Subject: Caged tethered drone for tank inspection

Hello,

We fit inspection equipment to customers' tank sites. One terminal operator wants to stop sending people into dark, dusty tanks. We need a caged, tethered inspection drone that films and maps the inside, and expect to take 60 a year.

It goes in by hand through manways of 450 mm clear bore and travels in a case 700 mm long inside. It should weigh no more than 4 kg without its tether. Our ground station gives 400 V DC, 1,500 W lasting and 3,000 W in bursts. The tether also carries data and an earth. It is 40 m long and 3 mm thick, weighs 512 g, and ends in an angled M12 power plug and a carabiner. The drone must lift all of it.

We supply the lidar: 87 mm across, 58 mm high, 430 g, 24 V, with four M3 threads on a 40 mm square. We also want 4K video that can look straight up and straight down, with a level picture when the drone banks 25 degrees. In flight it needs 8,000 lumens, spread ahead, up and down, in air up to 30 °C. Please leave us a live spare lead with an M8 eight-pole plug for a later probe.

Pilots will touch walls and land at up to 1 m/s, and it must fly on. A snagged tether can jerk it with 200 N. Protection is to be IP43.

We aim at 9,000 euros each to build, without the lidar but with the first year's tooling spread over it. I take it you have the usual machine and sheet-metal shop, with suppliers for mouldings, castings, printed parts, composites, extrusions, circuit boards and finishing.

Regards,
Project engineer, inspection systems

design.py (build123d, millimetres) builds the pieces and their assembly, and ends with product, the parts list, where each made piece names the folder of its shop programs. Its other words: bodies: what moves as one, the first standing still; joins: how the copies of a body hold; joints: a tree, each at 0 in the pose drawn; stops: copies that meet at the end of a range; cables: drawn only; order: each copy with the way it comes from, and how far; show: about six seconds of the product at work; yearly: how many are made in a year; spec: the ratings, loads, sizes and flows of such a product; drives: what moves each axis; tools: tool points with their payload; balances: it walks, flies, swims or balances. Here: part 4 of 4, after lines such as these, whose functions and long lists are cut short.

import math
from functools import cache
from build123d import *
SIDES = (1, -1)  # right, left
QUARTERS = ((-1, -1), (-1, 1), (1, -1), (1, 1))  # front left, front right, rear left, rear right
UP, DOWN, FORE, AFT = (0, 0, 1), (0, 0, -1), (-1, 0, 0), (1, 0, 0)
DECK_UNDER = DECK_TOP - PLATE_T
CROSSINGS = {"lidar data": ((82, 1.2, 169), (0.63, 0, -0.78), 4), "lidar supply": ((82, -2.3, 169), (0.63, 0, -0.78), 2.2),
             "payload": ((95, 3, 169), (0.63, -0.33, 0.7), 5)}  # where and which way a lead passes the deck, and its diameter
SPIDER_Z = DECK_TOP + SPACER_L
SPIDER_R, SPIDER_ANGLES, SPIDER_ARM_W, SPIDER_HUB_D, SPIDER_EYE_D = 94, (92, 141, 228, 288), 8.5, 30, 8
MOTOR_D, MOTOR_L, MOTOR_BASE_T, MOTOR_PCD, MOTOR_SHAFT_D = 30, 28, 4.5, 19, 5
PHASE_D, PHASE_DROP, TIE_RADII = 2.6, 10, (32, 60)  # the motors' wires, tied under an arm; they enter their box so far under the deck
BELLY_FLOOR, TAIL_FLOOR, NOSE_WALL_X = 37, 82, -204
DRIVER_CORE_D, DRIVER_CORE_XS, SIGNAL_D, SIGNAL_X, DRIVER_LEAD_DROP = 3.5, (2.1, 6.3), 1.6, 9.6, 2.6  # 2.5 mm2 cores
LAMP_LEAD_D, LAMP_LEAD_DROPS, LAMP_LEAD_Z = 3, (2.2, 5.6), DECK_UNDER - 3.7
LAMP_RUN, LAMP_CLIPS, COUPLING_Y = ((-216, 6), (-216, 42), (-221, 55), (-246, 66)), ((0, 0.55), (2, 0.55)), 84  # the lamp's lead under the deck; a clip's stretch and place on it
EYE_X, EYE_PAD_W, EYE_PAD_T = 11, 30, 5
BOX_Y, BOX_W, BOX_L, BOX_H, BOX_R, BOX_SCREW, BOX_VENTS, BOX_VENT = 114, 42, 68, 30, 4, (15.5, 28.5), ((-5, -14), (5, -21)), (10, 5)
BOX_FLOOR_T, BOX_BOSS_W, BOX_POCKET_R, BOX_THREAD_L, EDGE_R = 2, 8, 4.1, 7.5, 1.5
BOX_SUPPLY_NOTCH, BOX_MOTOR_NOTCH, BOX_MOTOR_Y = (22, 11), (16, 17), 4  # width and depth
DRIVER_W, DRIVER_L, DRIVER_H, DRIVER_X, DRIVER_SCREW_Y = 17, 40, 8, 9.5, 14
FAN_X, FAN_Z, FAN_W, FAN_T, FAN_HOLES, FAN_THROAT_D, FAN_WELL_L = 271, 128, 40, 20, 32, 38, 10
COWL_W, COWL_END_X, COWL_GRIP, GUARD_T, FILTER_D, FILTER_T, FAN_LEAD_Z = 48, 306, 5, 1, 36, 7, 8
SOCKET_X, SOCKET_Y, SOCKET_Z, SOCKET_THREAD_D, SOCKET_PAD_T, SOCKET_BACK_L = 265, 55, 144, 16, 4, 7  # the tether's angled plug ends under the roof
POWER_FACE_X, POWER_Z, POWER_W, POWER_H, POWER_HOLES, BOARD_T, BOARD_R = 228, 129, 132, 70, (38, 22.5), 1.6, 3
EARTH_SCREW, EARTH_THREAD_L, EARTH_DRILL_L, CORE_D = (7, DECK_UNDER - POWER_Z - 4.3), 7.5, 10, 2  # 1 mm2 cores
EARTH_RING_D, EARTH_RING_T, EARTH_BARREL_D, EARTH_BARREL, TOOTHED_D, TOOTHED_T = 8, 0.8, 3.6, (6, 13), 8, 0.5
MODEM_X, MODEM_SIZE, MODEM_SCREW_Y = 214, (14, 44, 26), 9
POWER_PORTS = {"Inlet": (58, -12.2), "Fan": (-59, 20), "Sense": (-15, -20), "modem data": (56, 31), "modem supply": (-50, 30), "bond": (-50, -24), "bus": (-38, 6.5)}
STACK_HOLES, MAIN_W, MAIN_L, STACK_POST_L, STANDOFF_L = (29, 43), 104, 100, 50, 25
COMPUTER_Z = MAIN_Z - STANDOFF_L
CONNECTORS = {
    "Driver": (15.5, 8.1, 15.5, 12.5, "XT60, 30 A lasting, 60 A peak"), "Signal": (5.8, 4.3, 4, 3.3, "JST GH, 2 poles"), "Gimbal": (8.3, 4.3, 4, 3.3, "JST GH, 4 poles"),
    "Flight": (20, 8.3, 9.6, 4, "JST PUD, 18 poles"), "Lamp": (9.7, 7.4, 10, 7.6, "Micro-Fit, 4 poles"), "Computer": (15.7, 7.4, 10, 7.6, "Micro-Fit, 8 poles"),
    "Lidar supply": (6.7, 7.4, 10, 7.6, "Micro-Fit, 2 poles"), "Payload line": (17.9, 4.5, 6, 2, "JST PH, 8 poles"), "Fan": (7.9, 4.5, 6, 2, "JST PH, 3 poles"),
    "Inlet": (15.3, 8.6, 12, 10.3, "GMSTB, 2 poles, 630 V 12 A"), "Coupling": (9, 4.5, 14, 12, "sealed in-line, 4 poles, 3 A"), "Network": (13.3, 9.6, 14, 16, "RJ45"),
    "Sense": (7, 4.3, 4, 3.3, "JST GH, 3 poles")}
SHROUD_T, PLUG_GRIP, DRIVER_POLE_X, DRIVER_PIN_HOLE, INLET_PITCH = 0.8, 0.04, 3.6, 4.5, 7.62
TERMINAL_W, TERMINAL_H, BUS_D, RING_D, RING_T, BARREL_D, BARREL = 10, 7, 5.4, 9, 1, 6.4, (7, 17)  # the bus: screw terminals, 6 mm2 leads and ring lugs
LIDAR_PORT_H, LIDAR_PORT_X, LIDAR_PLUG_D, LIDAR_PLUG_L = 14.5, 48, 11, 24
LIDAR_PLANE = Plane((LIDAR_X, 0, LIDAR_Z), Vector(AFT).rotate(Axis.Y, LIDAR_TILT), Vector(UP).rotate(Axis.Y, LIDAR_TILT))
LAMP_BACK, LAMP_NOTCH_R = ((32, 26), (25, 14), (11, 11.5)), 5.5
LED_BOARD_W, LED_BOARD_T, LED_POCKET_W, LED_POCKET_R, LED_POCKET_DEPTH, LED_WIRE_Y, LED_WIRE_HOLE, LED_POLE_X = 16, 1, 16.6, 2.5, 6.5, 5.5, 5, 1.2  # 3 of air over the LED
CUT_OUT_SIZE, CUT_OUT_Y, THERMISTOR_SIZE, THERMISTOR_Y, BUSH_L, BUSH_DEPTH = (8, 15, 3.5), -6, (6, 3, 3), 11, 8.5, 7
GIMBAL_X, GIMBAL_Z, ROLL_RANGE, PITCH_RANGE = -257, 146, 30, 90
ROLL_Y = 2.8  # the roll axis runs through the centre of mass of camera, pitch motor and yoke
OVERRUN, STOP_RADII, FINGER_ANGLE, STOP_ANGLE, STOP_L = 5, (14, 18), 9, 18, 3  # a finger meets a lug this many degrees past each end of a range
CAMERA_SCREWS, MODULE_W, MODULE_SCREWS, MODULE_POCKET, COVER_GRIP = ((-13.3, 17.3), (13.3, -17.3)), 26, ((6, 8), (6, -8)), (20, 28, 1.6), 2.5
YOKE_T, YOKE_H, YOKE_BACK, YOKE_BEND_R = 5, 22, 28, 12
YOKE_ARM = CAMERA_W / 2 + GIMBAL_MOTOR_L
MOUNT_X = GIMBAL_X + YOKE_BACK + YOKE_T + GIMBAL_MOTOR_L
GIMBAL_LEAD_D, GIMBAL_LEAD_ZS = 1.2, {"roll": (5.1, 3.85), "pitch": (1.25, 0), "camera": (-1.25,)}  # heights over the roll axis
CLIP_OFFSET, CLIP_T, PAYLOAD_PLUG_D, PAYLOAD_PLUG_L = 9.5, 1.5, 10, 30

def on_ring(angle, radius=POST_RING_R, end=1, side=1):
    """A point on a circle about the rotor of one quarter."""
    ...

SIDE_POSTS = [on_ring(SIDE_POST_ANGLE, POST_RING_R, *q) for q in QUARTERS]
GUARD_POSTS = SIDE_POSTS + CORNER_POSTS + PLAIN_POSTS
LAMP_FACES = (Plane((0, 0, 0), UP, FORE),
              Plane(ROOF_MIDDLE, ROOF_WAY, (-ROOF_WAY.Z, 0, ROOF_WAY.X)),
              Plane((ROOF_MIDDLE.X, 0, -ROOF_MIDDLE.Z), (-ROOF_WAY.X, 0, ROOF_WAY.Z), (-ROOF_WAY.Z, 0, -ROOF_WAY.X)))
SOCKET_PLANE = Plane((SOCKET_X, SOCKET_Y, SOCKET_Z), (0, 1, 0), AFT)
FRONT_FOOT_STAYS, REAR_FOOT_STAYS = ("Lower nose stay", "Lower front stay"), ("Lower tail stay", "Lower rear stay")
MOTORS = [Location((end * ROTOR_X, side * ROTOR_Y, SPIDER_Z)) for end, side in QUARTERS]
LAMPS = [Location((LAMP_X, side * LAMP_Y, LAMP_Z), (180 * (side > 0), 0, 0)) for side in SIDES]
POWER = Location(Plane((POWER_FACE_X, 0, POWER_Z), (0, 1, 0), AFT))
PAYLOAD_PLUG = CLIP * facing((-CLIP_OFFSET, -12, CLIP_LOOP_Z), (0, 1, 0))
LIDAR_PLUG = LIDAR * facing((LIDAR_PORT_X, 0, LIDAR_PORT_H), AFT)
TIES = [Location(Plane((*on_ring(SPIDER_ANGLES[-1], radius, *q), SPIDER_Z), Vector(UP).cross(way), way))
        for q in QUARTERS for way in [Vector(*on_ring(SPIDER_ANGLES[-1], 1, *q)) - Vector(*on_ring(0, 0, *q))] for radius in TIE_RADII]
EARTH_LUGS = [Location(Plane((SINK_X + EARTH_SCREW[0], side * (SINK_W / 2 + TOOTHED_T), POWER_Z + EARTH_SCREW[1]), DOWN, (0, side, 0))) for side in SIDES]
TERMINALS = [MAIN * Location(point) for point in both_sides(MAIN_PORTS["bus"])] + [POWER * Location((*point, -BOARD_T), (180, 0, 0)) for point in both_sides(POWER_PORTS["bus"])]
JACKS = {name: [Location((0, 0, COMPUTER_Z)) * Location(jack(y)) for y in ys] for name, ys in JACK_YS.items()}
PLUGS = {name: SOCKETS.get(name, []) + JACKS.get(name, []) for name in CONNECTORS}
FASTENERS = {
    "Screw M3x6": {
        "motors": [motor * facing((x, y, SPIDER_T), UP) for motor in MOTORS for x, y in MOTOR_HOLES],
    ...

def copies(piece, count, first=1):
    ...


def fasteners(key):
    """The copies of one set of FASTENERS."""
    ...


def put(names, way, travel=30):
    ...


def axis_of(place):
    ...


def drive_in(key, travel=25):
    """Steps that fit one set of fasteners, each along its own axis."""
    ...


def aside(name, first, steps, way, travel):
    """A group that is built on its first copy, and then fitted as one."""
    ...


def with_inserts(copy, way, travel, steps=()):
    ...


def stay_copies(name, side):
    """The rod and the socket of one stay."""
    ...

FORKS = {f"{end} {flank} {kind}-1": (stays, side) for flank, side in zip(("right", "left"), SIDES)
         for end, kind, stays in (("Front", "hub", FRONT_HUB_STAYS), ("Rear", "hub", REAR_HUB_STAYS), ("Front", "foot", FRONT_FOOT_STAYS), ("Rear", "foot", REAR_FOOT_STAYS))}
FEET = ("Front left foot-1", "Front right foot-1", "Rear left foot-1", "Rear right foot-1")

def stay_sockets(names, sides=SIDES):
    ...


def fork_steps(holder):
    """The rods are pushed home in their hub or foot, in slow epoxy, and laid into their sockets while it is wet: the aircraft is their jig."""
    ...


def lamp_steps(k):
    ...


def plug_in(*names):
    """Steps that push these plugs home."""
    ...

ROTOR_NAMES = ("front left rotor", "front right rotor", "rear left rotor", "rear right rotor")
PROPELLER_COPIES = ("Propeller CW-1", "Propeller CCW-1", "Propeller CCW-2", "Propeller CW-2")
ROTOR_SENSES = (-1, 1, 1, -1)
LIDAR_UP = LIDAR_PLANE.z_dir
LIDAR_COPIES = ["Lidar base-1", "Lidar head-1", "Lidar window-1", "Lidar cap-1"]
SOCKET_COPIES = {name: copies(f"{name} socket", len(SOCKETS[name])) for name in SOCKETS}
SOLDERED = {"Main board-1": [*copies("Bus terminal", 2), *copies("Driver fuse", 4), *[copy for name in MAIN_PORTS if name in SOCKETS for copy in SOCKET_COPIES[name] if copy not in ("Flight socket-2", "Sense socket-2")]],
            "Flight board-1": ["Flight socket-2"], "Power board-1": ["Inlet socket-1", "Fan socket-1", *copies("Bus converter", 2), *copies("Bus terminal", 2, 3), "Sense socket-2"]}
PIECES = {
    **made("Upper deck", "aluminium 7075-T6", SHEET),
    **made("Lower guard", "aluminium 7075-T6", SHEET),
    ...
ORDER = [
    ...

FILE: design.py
    *aside("gimbal", "Yoke-1", [
        put(["Gimbal stator-1", "Gimbal rotor-1"], AFT), *drive_in("roll rotor"),
        put(["Gimbal stator-2", "Gimbal rotor-2"], (0, -1, 0)), *drive_in("pitch stator"),
        *with_inserts("Camera case-1", FORE, 50, [put("Camera glass-1", FORE, 10)]), *drive_in("pitch rotor"),
        *aside("camera", "Camera cover-1", [put("Camera module-1", (0, 1, 0)), *drive_in("camera module")], (0, -1, 0), 45), *drive_in("camera cover"),
        put("Gimbal mount-1", AFT, 80), *drive_in("roll stator"), put(copies("Damper", 4), UP), *drive_in("gimbal dampers")], DOWN, 60),
    *drive_in("gimbal"), put("Camera rim-1", UP),
    *aside("lidar", "Lidar wedge-1", [put(LIDAR_COPIES, LIDAR_UP), *drive_in("lidar"), put("Lidar plug-1", LIDAR_PLANE.x_dir, 15)], UP, 40), *drive_in("wedge"),
    *aside("parked plug", "Plug clip-1", [put("Payload plug-1", -axis_of(PAYLOAD_PLUG), 40)], UP, 20), put("Grommet-1", UP, 10),
    *[{"put": [plug], "path": [[0, 0, 20], [0, side * MAIN_L, 0]]} for plug, side in (("Lidar supply plug-1", -1), ("Gimbal plug-1", 1), ("Gimbal plug-2", -1))],
    *plug_in("Computer", "Network", "Payload line", "Sense", "Lamp", "Signal", "Driver"), put(["Nose grommet-1", *copies("Notch grommet", 2), *copies("Supply seal", 2), *copies("Motor seal", 4)], DOWN),
    *[step for k in range(2) for step in aside(f"driver box {k + 1}", f"Driver box-{k + 1}", [put(copies("Motor driver", 2, 2 * k + 1), UP, 35), *drive_in(("drivers", k)), put(f"Box mesh-{k + 1}", (0, SIDES[k], 0), 10)], DOWN, 30)],
    *drive_in("boxes"),
    put(copies("Post", len(SIDE_POSTS)), DOWN), put(stay_sockets(["Upper front stay", "Upper rear stay"]), UP), *drive_in("side posts"),
    put(copies("Post", len(GUARD_POSTS))[len(SIDE_POSTS):], DOWN), *drive_in("post tops"), *drive_in("clip"),
    *[step for copy in copies("Bumper", 4) for step in with_inserts(copy, FORE, 30)], *drive_in("bumpers"),
    *lamp_steps(0), *lamp_steps(1), *plug_in("Coupling"),
    *with_inserts("Nose shell-1", DOWN, 60), *with_inserts("Tail shell-1", DOWN, 90),
    *with_inserts("Belly shell-1", DOWN, 115, [put("Tether eye-1", DOWN), put("Washer M5-1", UP), *drive_in("eye nut")]), *drive_in("shells"),
    *[{"put": [f"Lower guard-{k + 1}"], "path": [[0, 0, -40], [0, 150 * side, 0]]} for k, side in enumerate(SIDES)], *drive_in("guards"),
    put(stay_sockets(FRONT_FOOT_STAYS + REAR_FOOT_STAYS), DOWN), *drive_in("lower sockets"),
    *[step for k, side in enumerate(SIDES) for step in (put(f"Leg-{k + 1}", (0, side, 0)), *drive_in(("leg", side)))],
    *with_inserts("Handle core-1", UP, 40, [step for k, side in enumerate(SIDES) for step in (put(f"Handle plate-{k + 1}", (0, side, 0)), *drive_in(("handle", side)))]),
    *[step for side in SIDES for step in drive_in(("handle legs", side), 12)],
    put(list(PROPELLER_COPIES), DOWN, 12), *drive_in("propeller nuts", 12),
    *[step for holder in FORKS for step in fork_steps(holder)],
    *[step for side in SIDES for key in ("hubs", "feet") for step in drive_in((key, side))],
]

JOINS = [
    # The inserts are knurled and melted in, not pressed cold
    *[[insert, holder, "press"] for kind in ("Insert M2", "Insert M3") for holder in FASTENERS[kind] for insert in fasteners(holder)],
    *[[insert, "Tail panel-1", "press"] for insert in fasteners("horns")],
    *[[stay_copies(name, side)[0], other, "glue"] for holder, (stays, side) in FORKS.items() for name in stays for other in (holder, stay_copies(name, side)[1])],
    *[[nut, "Upper deck-1", "press"] for nut in copies("Clinch nut", 4)],
    # Pads, clips, couplings, mesh and slide-in grommets stick by their own adhesive
    *[[f"Rubber pad-{k + 1}", foot, "glue"] for k, foot in enumerate(FEET)],
    *[[copy, "Upper deck-1", "glue"] for copy in ("Vent mesh-1", *copies("Wire clip", 4), *SOCKET_COPIES["Coupling"], "Nose grommet-1", *copies("Notch grommet", 2), *copies("Supply seal", 2), *copies("Motor seal", 4))],
    *[[f"Box mesh-{k}", f"Driver box-{k}", "glue"] for k in (1, 2)],
    *[[tie, f"Motor spider-{k // len(TIE_RADII) + 1}", "tie"] for k, tie in enumerate(copies("Cable tie", len(TIES)))],
    # Heat-conducting silicone holds what lies in a lamp pod, fills its bushes and seals its windows
    *[[f"{piece}-{k + 1}", f"Lamp pod-{k // 3 + 1}", "glue"] for k in range(6) for piece in ("LED board", "Wire bush")],
    *[[f"{piece}-{k}", f"Lamp pod-{k}", "glue"] for k in (1, 2) for piece in ("Thermal cut-out", "Thermistor")],
    *[[f"LED-{k}", f"LED board-{k}", "solder"] for k in range(1, 7)],
    *[[copy, board, "solder"] for board in SOLDERED for copy in SOLDERED[board]],
    # A plug is pushed in, and held by the grip of its contacts and its latch
    *[[f"{name} plug-{k}", socket, "press"] for name in PLUGS for k, socket in enumerate(SOCKET_COPIES.get(name, []) + ["Computer-1"] * len(JACKS.get(name, [])), 1)],
    *[[f"Thermal pad-{k}", "Heat sink-1", "glue"] for k in (1, 2)],  # it is only tacky, and squeezed
    ["Camera rim-1", "Upper deck-1", "glue"], ["Camera glass-1", "Camera case-1", "glue"], ["Plug clip-1", "Payload plug-1", "clamp"],
    ["Lidar plug-1", "Lidar base-1", "press"],  # it is pushed in and locked by its bayonet ring
]


def lead(diameter, finish, corners, bodies=None):
    """A cable along a line of corners, each rounded to a little over three diameters."""
    points, bodies = [Vector(p) for p in corners], bodies or ["frame"] * len(corners)
    legs = [b - a for a, b in zip(points, points[1:])]
    ways = [leg.normalized() for leg in legs]
    needs = [0, *[math.tan(math.radians(a.get_angle(b)) / 2) for a, b in zip(ways, ways[1:])], 0]
    through = [(bodies[0], points[0], ways[0])]
    for k in range(1, len(points) - 1):
        back = needs[k] * min(3.2 * diameter, *[0.97 * legs[j].length / (needs[j] + needs[j + 1]) for j in (k - 1, k)])
        through += [(bodies[k], points[k] - ways[k - 1] * back, ways[k - 1]), (bodies[k], points[k] + ways[k] * back, ways[k])]
    through.append((bodies[-1], points[-1], ways[-1]))
    return {"d": diameter, "finish": finish, "through": [[body, [round(v, 2) for v in point], [round(v, 3) for v in way]] for body, point, way in through]}


def cores(diameter, finishes, corners, spread, bodies=None):
    """Single wires side by side along one line, each a step of spread from the next."""
    shifts = [Vector(spread) * (k - (len(finishes) - 1) / 2) for k in range(len(finishes))]
    return [lead(diameter, finish, [Vector(p) + shift for p in corners], bodies) for finish, shift in zip(finishes, shifts)]


def local(place, *points):
    return [(place * Location(point)).position for point in points]


def from_plug(name, k=0, out=0, across=0):
    """The corners of a lead that leaves a plug: its back, and a point so far out from there."""
    grip = CONNECTORS[name][3]
    return local(PLUGS[name][k], (across, 0, grip), (across, 0, grip + out))


def rise_from(name, k, z, across=0):
    """The same for a plug that faces up, to a height."""
    start = from_plug(name, k, across=across)[0]
    return [start, (start.X, start.Y, z)]


def bus_lead(k, finish):
    (start, out), (end, back) = [local(place, *[(BARREL[1] + x, 0, TERMINAL_H + BARREL_D / 2) for x in (0, 12)]) for place in (TERMINALS[k + 2], TERMINALS[k])]
    return lead(BUS_D, finish, [start, (start.X, 0, start.Z), (108, 0, start.Z), back, end])


def from_tether(pole, out):
    """The corners of a core that leaves the tether socket; the earth is pole -1."""
    return local(Location(SOCKET_PLANE), *[(2.4 * pole, 0, -SOCKET_BACK_L - z) for z in (0, out)])


def inlet_core(pole, finish):
    end, back = from_plug("Inlet", out=12, across=(pole - 0.5) * INLET_PITCH)
    return lead(CORE_D, finish, [*from_tether(pole, 12.5), (back.X, back.Y + 3 * pole, back.Z), end])


def from_earth_lug(k, out):
    return local(EARTH_LUGS[k], *[(EARTH_BARREL[1] + x, 0, EARTH_BARREL_D / 2) for x in (0, out)])


def earth_core():
    """It hangs in a loop, longer than the live cores, so that it would be the last to tear."""
    (start, bend), (end, low) = from_tether(-1, 7.3), from_earth_lug(0, 34)
    return lead(CORE_D, EARTH_WIRE, [start, bend, (bend.X + 4.5, bend.Y - 1.5, low.Z), low, end])


def modem_lead(name, side):
    (u, v), x, z = POWER_PORTS[name], MODEM_X + 2, DECK_UNDER - 14
    return lead(2, BLACK_WIRE, [*local(POWER, (u, v, -BOARD_T), (u, v, -7)), (x, side * 36, z), (x, side * MODEM_SIZE[1] / 2, z)])


def motor_phases(end, side):
    under_arm, low = SPIDER_Z - PHASE_D / 2 - 0.1, DECK_UNDER - PHASE_DROP
    along = [(*on_ring(SPIDER_ANGLES[-1], radius, end, side), z) for radius, z in ((MOTOR_D / 2, under_arm), (68, under_arm), (86, low))]
    return cores(PHASE_D, [RED_WIRE] * 3, [*along, (end * DRIVER_X, side * (BOX_Y + BOX_MOTOR_Y), low), (end * DRIVER_X, side * (BOX_Y + BOX_MOTOR_Y), DRIVER_TOP)], (end * 0.8, side * 2.6, 0))


def driver_leads(k):
    """Two cores and the signal pair, from the main board through the belly's grommet."""
    (end, side), z = QUARTERS[k], DECK_UNDER - DRIVER_LEAD_DROP
    starts = [rise_from("Driver", k, z, end * way * DRIVER_POLE_X) for way in (-1, 1)] + [[*rise_from("Signal", k, z - 14), (end * 11, side * 60, z - 6)]]
    return [lead(d, finish, [*start, (end * x, side * 66, z), (end * x, side * 101, z), (end * x, side * 101, DRIVER_TOP)])
            for start, x, d, finish in zip(starts, (*DRIVER_CORE_XS, SIGNAL_X), (DRIVER_CORE_D, DRIVER_CORE_D, SIGNAL_D), (*PAIR[::-end], "grey rubber"))]


def lamp_leads(k):
    """A four-core lead to the coupling. From there a pair to the thermistor, and one loop: to the front LED, on to a sloping one, through the cut-out to the other, and back."""
    lamp, side, seat, z = LAMPS[k], SIDES[k], LED_POCKET_DEPTH, DECK_UNDER - LAMP_LEAD_DROPS[k]
    mouth = PLUGS["Coupling"][k].position

    def wire_end(face, pole, depth):
        return local(lamp, LAMP_FACES[face].from_local_coords((pole * LED_POLE_X, LED_WIRE_Y, -depth)))[0]

    def to_cut_out(face, way):
        x, end = LAMP_BACK[-1][0] + CUT_OUT_SIZE[2] / 2, CUT_OUT_Y + CUT_OUT_SIZE[1] / 2
        return [wire_end(face, way, seat), wire_end(face, way, 19.5), *local(lamp, (x, end + 10, way * 3.2), (x, end, way * 3.2))]

    def to_pod(across, y):
        """From the coupling over the fins, to where the wire turns down behind the pod."""
        return [*from_plug("Coupling", k, 8, across), (mouth.X + across + 6.5, side * 138, mouth.Z), (mouth.X + across + 6.5, side * y, mouth.Z)]

    def to_thermistor(way):
        return local(lamp, *[(x, THERMISTOR_Y, way * 0.6) for x in (33, LAMP_BACK[-1][0] + THERMISTOR_SIZE[2])])

    run = [*rise_from("Lamp", k, z), (-95, 0, z), (-170, 0, z), (-192, ROLL_Y, z), (LAMP_RUN[0][0], ROLL_Y, z), *[(x, side * y, LAMP_LEAD_Z) for x, y in ((LAMP_RUN[0][0], 17), *LAMP_RUN[1:])],
           (mouth.X, side * COUPLING_Y, mouth.Z)]
    return [lead(LAMP_LEAD_D, BLACK_WIRE, run), *[lead(0.8, BLACK_WIRE, [*to_pod(2 + way, 146), *to_thermistor(way)]) for way in SIDES], *[lead(1.3, finish, corners) for finish, corners in (
        (RED_WIRE, [*to_pod(-3, 151), wire_end(0, -1, 29), wire_end(0, -1, seat)]), (BLACK_WIRE, [wire_end(0, 1, seat), wire_end(1, -1, 27), wire_end(1, -1, seat)]),
        (BLACK_WIRE, to_cut_out(1, 1)), (BLACK_WIRE, to_cut_out(2, -1)), (BLACK_WIRE, [*to_pod(-1, 154), *local(lamp, (32, 3, -3)), wire_end(2, 1, 24), wire_end(2, 1, seat)]))]]


def through_deck(name, before, after):
    """Two corners on the line along which a lead passes the deck's grommet."""
    point, way = (Vector(v) for v in CROSSINGS[name][:2])
    return point - way * before, point + way * after


def lidar_lead(name, onward):
    point, _, diameter = CROSSINGS[name]
    start = local(LIDAR_PLUG, (0, 0, LIDAR_PLUG_L))[0]
    return lead(diameter, BLACK_WIRE, [(start.X, point[1], start.Z), *through_deck(name, 17.7, 11), *onward])

def gimbal_lead(finish, start, z, end=None, last_body=None):
    """Along the front spine to the roll motor; with an end, on through its hollow shaft, round the yoke and into the pitch motor's."""
    back = GIMBAL_X + YOKE_BACK + YOKE_T / 2
    fixed = [*start, (-125, 0, z), (-170, 0, z), (-192, ROLL_Y, z)]
    if end is None:
        return lead(GIMBAL_LEAD_D, finish, [*fixed, (MOUNT_X, ROLL_Y, z)])
    on_yoke = [(back, ROLL_Y, z), (back, YOKE_ARM + 2, z), (back - 9, YOKE_ARM + 9, z), (GIMBAL_X, YOKE_ARM + 11, z)]
    return lead(GIMBAL_LEAD_D, finish, [*fixed, *on_yoke, (GIMBAL_X, end, z)], ["frame"] * len(fixed) + ["yoke"] * len(on_yoke) + [last_body])


def gimbal_motor_leads(name, k, *onward):
    """The supply pair and the serial pair of one motor, from a plug of its own."""
    return [gimbal_lead(finish, rise_from("Gimbal", k, GIMBAL_Z + z, across), GIMBAL_Z + z, *onward) for finish, z, across in zip((BLACK_WIRE, "grey rubber"), GIMBAL_LEAD_ZS[name], (-1.25, 1.25))]


RED_WIRE, BLACK_WIRE = PAIR = "red rubber", "black rubber"
EARTH_WIRE = "green rubber"
DRIVER_TOP = DECK_UNDER - BOX_H + BOX_FLOOR_T + DRIVER_H
# Rails. 400 V DC, 3.6 A in hover (7.5 A at most): station, tether, tether socket, inlet plug, power board, with a 5 A fuse before each converter and a bleed to 60 V in a second.
#   All that follows is isolated from this rail by 8 mm. The station earths its return; its isolator cuts the rail, and so all drives.
# Earth: the tether's earth core ends on its own screw in the heat sink. A lead from a second screw bonds the 25 V side, and toothed washers bond the deck.
# 25 V, 55 A in hover (100 A at most): two bus converters of 62 A. The modem has a 1 A fuse and the fan one of 0.75 A; then 6 mm2 leads between 130 A screw terminals to the main board.
#   That feeds the four motor drivers, each on a 30 A fuse (13 A each in hover, 23 A at full thrust, to which each limits its intake) and, on 2 A fuses, the payload's and the lidar's sockets.
# The sense lead takes the converters' thermistor and the fan's tacho to the flight board: it warns at 75 C, and lands at 90 C or when the fan stops, two minutes or more before they cut out at 125 C.
# Made on the main board: 2.2 A at 17 V for each lamp (three LEDs and a cut-out in series; each lamp is dimmed on its own, and by its thermistor, which its own rail feeds through 1k5);
#   12 V, 2.5 A for computer, camera and, each through a 0.75 A fuse and 3.3 ohms, the gimbal motors; 5 V, 0.2 A for the flight board, which no other lead carries.
# Each rotor motor: three phases from its driver (33 A peak, as it speeds up), with bullet plugs in the box. The driver has two 2.5 mm2 cores on an XT60, and a signal pair.
#   There is no battery to take braking energy, so the drivers freewheel: the air slows a rotor from 23,000 to 18,000 rpm in 44 ms, and only the windings' 44 mJ come back, which lift the bus to 27 V.
# Gimbal motors hold their drivers and encoders; each has its own plug and serial port, a twisted pair for 12 V and one for the serial line.
# Data: tether, coupling capacitors, modem, Ethernet to the computer; lidar and camera go straight to the computer. There are no brakes.
CABLES = [
    inlet_core(1, "orange rubber"), inlet_core(0, "blue rubber"), earth_core(), modem_lead("modem data", 1), modem_lead("modem supply", -1),
    lead(CORE_D, EARTH_WIRE, [*from_earth_lug(1, 10), *local(POWER, *[(*POWER_PORTS["bond"], z) for z in (13, 0)])]),
    *cores(1.2, (*PAIR, "white rubber"), [*from_plug("Fan", out=18), (266.5, -46, 140), *[(FAN_X + 1.5, y, FAN_Z + FAN_LEAD_Z) for y in (-28, -FAN_W / 2)]], (0, 0, 1.4)),
    lead(2, "grey rubber", [*from_plug("Sense", 1, 8), (175, 0, 109), (108, 0, 109), (92, 14, 109), (75, 26, 112), (66, 31, 142), *rise_from("Sense", 0, 142)[::-1]]),
    bus_lead(0, RED_WIRE), bus_lead(1, BLACK_WIRE),
    lead(4, "blue rubber", [(MODEM_X, 10, DECK_UNDER - MODEM_SIZE[2]), (MODEM_X, 10, 113), (175, 0, 113), (108, 0, 113), *from_plug("Network", 0, 18)[::-1]]),
    *[cable for k in range(4) for cable in driver_leads(k)], *[phase for quarter in QUARTERS for phase in motor_phases(*quarter)], *lamp_leads(0), *lamp_leads(1),
    lidar_lead("lidar data", [(91, -12, 142), (88, -12, 112), *from_plug("Network", 1, 20)[::-1]]),
    lidar_lead("lidar supply", [(80, -12, 149), *rise_from("Lidar supply", 0, 149)[::-1]]),
    lead(5, BLACK_WIRE, [*rise_from("Payload line", 0, 150), *through_deck("payload", 27, 13), (170, 0, 182), (205, 0, 182), (262, -6, 177), (268, -62, 177),
                         *local(PAYLOAD_PLUG, (0, 0, PAYLOAD_PLUG_L + 52), (0, 0, PAYLOAD_PLUG_L))]),
    lead(3.5, BLACK_WIRE, [*rise_from("Computer", 0, 150), (69, -27, 150), *from_plug("Computer", 1, 22)[::-1]]),
    lead(3, "grey rubber", [*rise_from("Flight", 0, 159), *rise_from("Flight", 1, 159)[::-1]]),
    *gimbal_motor_leads("roll", 0), *gimbal_motor_leads("pitch", 1, YOKE_ARM, "yoke"),
    gimbal_lead(BLACK_WIRE, [(-38, 0, COMPUTER_Z + 3), (-75, 0, COMPUTER_Z + 3)], GIMBAL_Z + GIMBAL_LEAD_ZS["camera"][0], MODULE_W / 2, "camera"),
]

product = {
    "name": "Tethered inspection drone",
    "yearly": 60,
    "pieces": PIECES,
    "bodies": {
        "frame": [],
        **{name: [f"Motor bell-{k + 1}", PROPELLER_COPIES[k], fasteners("propeller nuts")[k]] for k, name in enumerate(ROTOR_NAMES)},
        "yoke": ["Yoke-1", "Gimbal rotor-1", "Gimbal stator-2", *fasteners("roll rotor"), *fasteners("pitch stator")],
        "camera": ["Camera case-1", "Camera cover-1", "Camera module-1", "Camera glass-1", "Gimbal rotor-2",
                   *fasteners("pitch rotor"), *fasteners("camera module"), *fasteners("camera cover"), *fasteners("Camera case-1")],
        "lidar head": ["Lidar head-1"]},
    "joins": JOINS,
    "joints": [
        *[{"name": name, "type": "hinge", "on": "frame", "moves": name, "at": list(motor.position), "axis": list(UP)} for name, motor in zip(ROTOR_NAMES, MOTORS)],
        {"name": "camera roll", "type": "hinge", "on": "frame", "moves": "yoke", "at": [MOUNT_X, ROLL_Y, GIMBAL_Z], "axis": list(AFT), "range": [-ROLL_RANGE, ROLL_RANGE]},
        {"name": "camera pitch", "type": "hinge", "on": "yoke", "moves": "camera", "at": [GIMBAL_X, YOKE_ARM, GIMBAL_Z], "axis": [0, 1, 0], "range": [-PITCH_RANGE, PITCH_RANGE]},
        {"name": "lidar spin", "type": "hinge", "on": "frame", "moves": "lidar head", "at": list(LIDAR_PLANE.origin), "axis": list(LIDAR_UP)}],
    "stops": [{"joint": joint, "at": way * (travel + OVERRUN), "between": pair} for way in SIDES
              for joint, travel, pair in (("camera roll", ROLL_RANGE, ["Yoke-1", "Gimbal mount-1"]), ("camera pitch", PITCH_RANGE, ["Camera case-1", "Yoke-1"]))],
    "drives": [
        # 0.009 N m/A: 16 A rated, 33 A peak. With the whole tether a rotor lifts 9.9 N, at 18,400 rpm and 0.13 N m; 23,000 rpm gives 15.4 N, 1.55 times that, and takes 0.2 N m.
        *[{"joint": name, "by": [f"Motor base-{k + 1}", f"Motor bell-{k + 1}"], "rated": 0.15, "peak": 0.3, "speed": 138000} for k, name in enumerate(ROTOR_NAMES)],
        {"joint": "camera roll", "by": ["Gimbal stator-1", "Gimbal rotor-1"], "rated": 0.03, "peak": 0.06, "speed": 120},
        {"joint": "camera pitch", "by": ["Gimbal stator-2", "Gimbal rotor-2"], "rated": 0.03, "peak": 0.06, "speed": 120},
        {"joint": "lidar spin", "by": ["Lidar base-1", "Lidar head-1"], "rated": 0.01, "peak": 0.02, "speed": 7200}],
    "tools": [{"on": "Tether eye-1", "at": [EYE_X, 0, BELLY_FLOOR - 15], "payload_kg": 0.512}],  # the whole tether
    "balances": True,
    "cables": CABLES,
    "order": ORDER,
    "show": [
        {"light": True, "move": {**{name: 720 * sense for name, sense in zip(ROTOR_NAMES, ROTOR_SENSES)}, "lidar spin": 360}, "seconds": 1},
        *[{"move": {**{name: 2160 * k * sense for name, sense in zip(ROTOR_NAMES, ROTOR_SENSES)}, "lidar spin": 1080 * k, "camera pitch": pitch, "camera roll": roll}, "seconds": 1.3, "steady": True}
          for k, (pitch, roll) in enumerate(((PITCH_RANGE, 0), (0, 25), (-PITCH_RANGE, -25), (0, 0)), 1)]],
    "spec": {"size": [613, 382, 303], "grams": 3300, "volts": 400, "watts": 1500, "ip": 43},
}
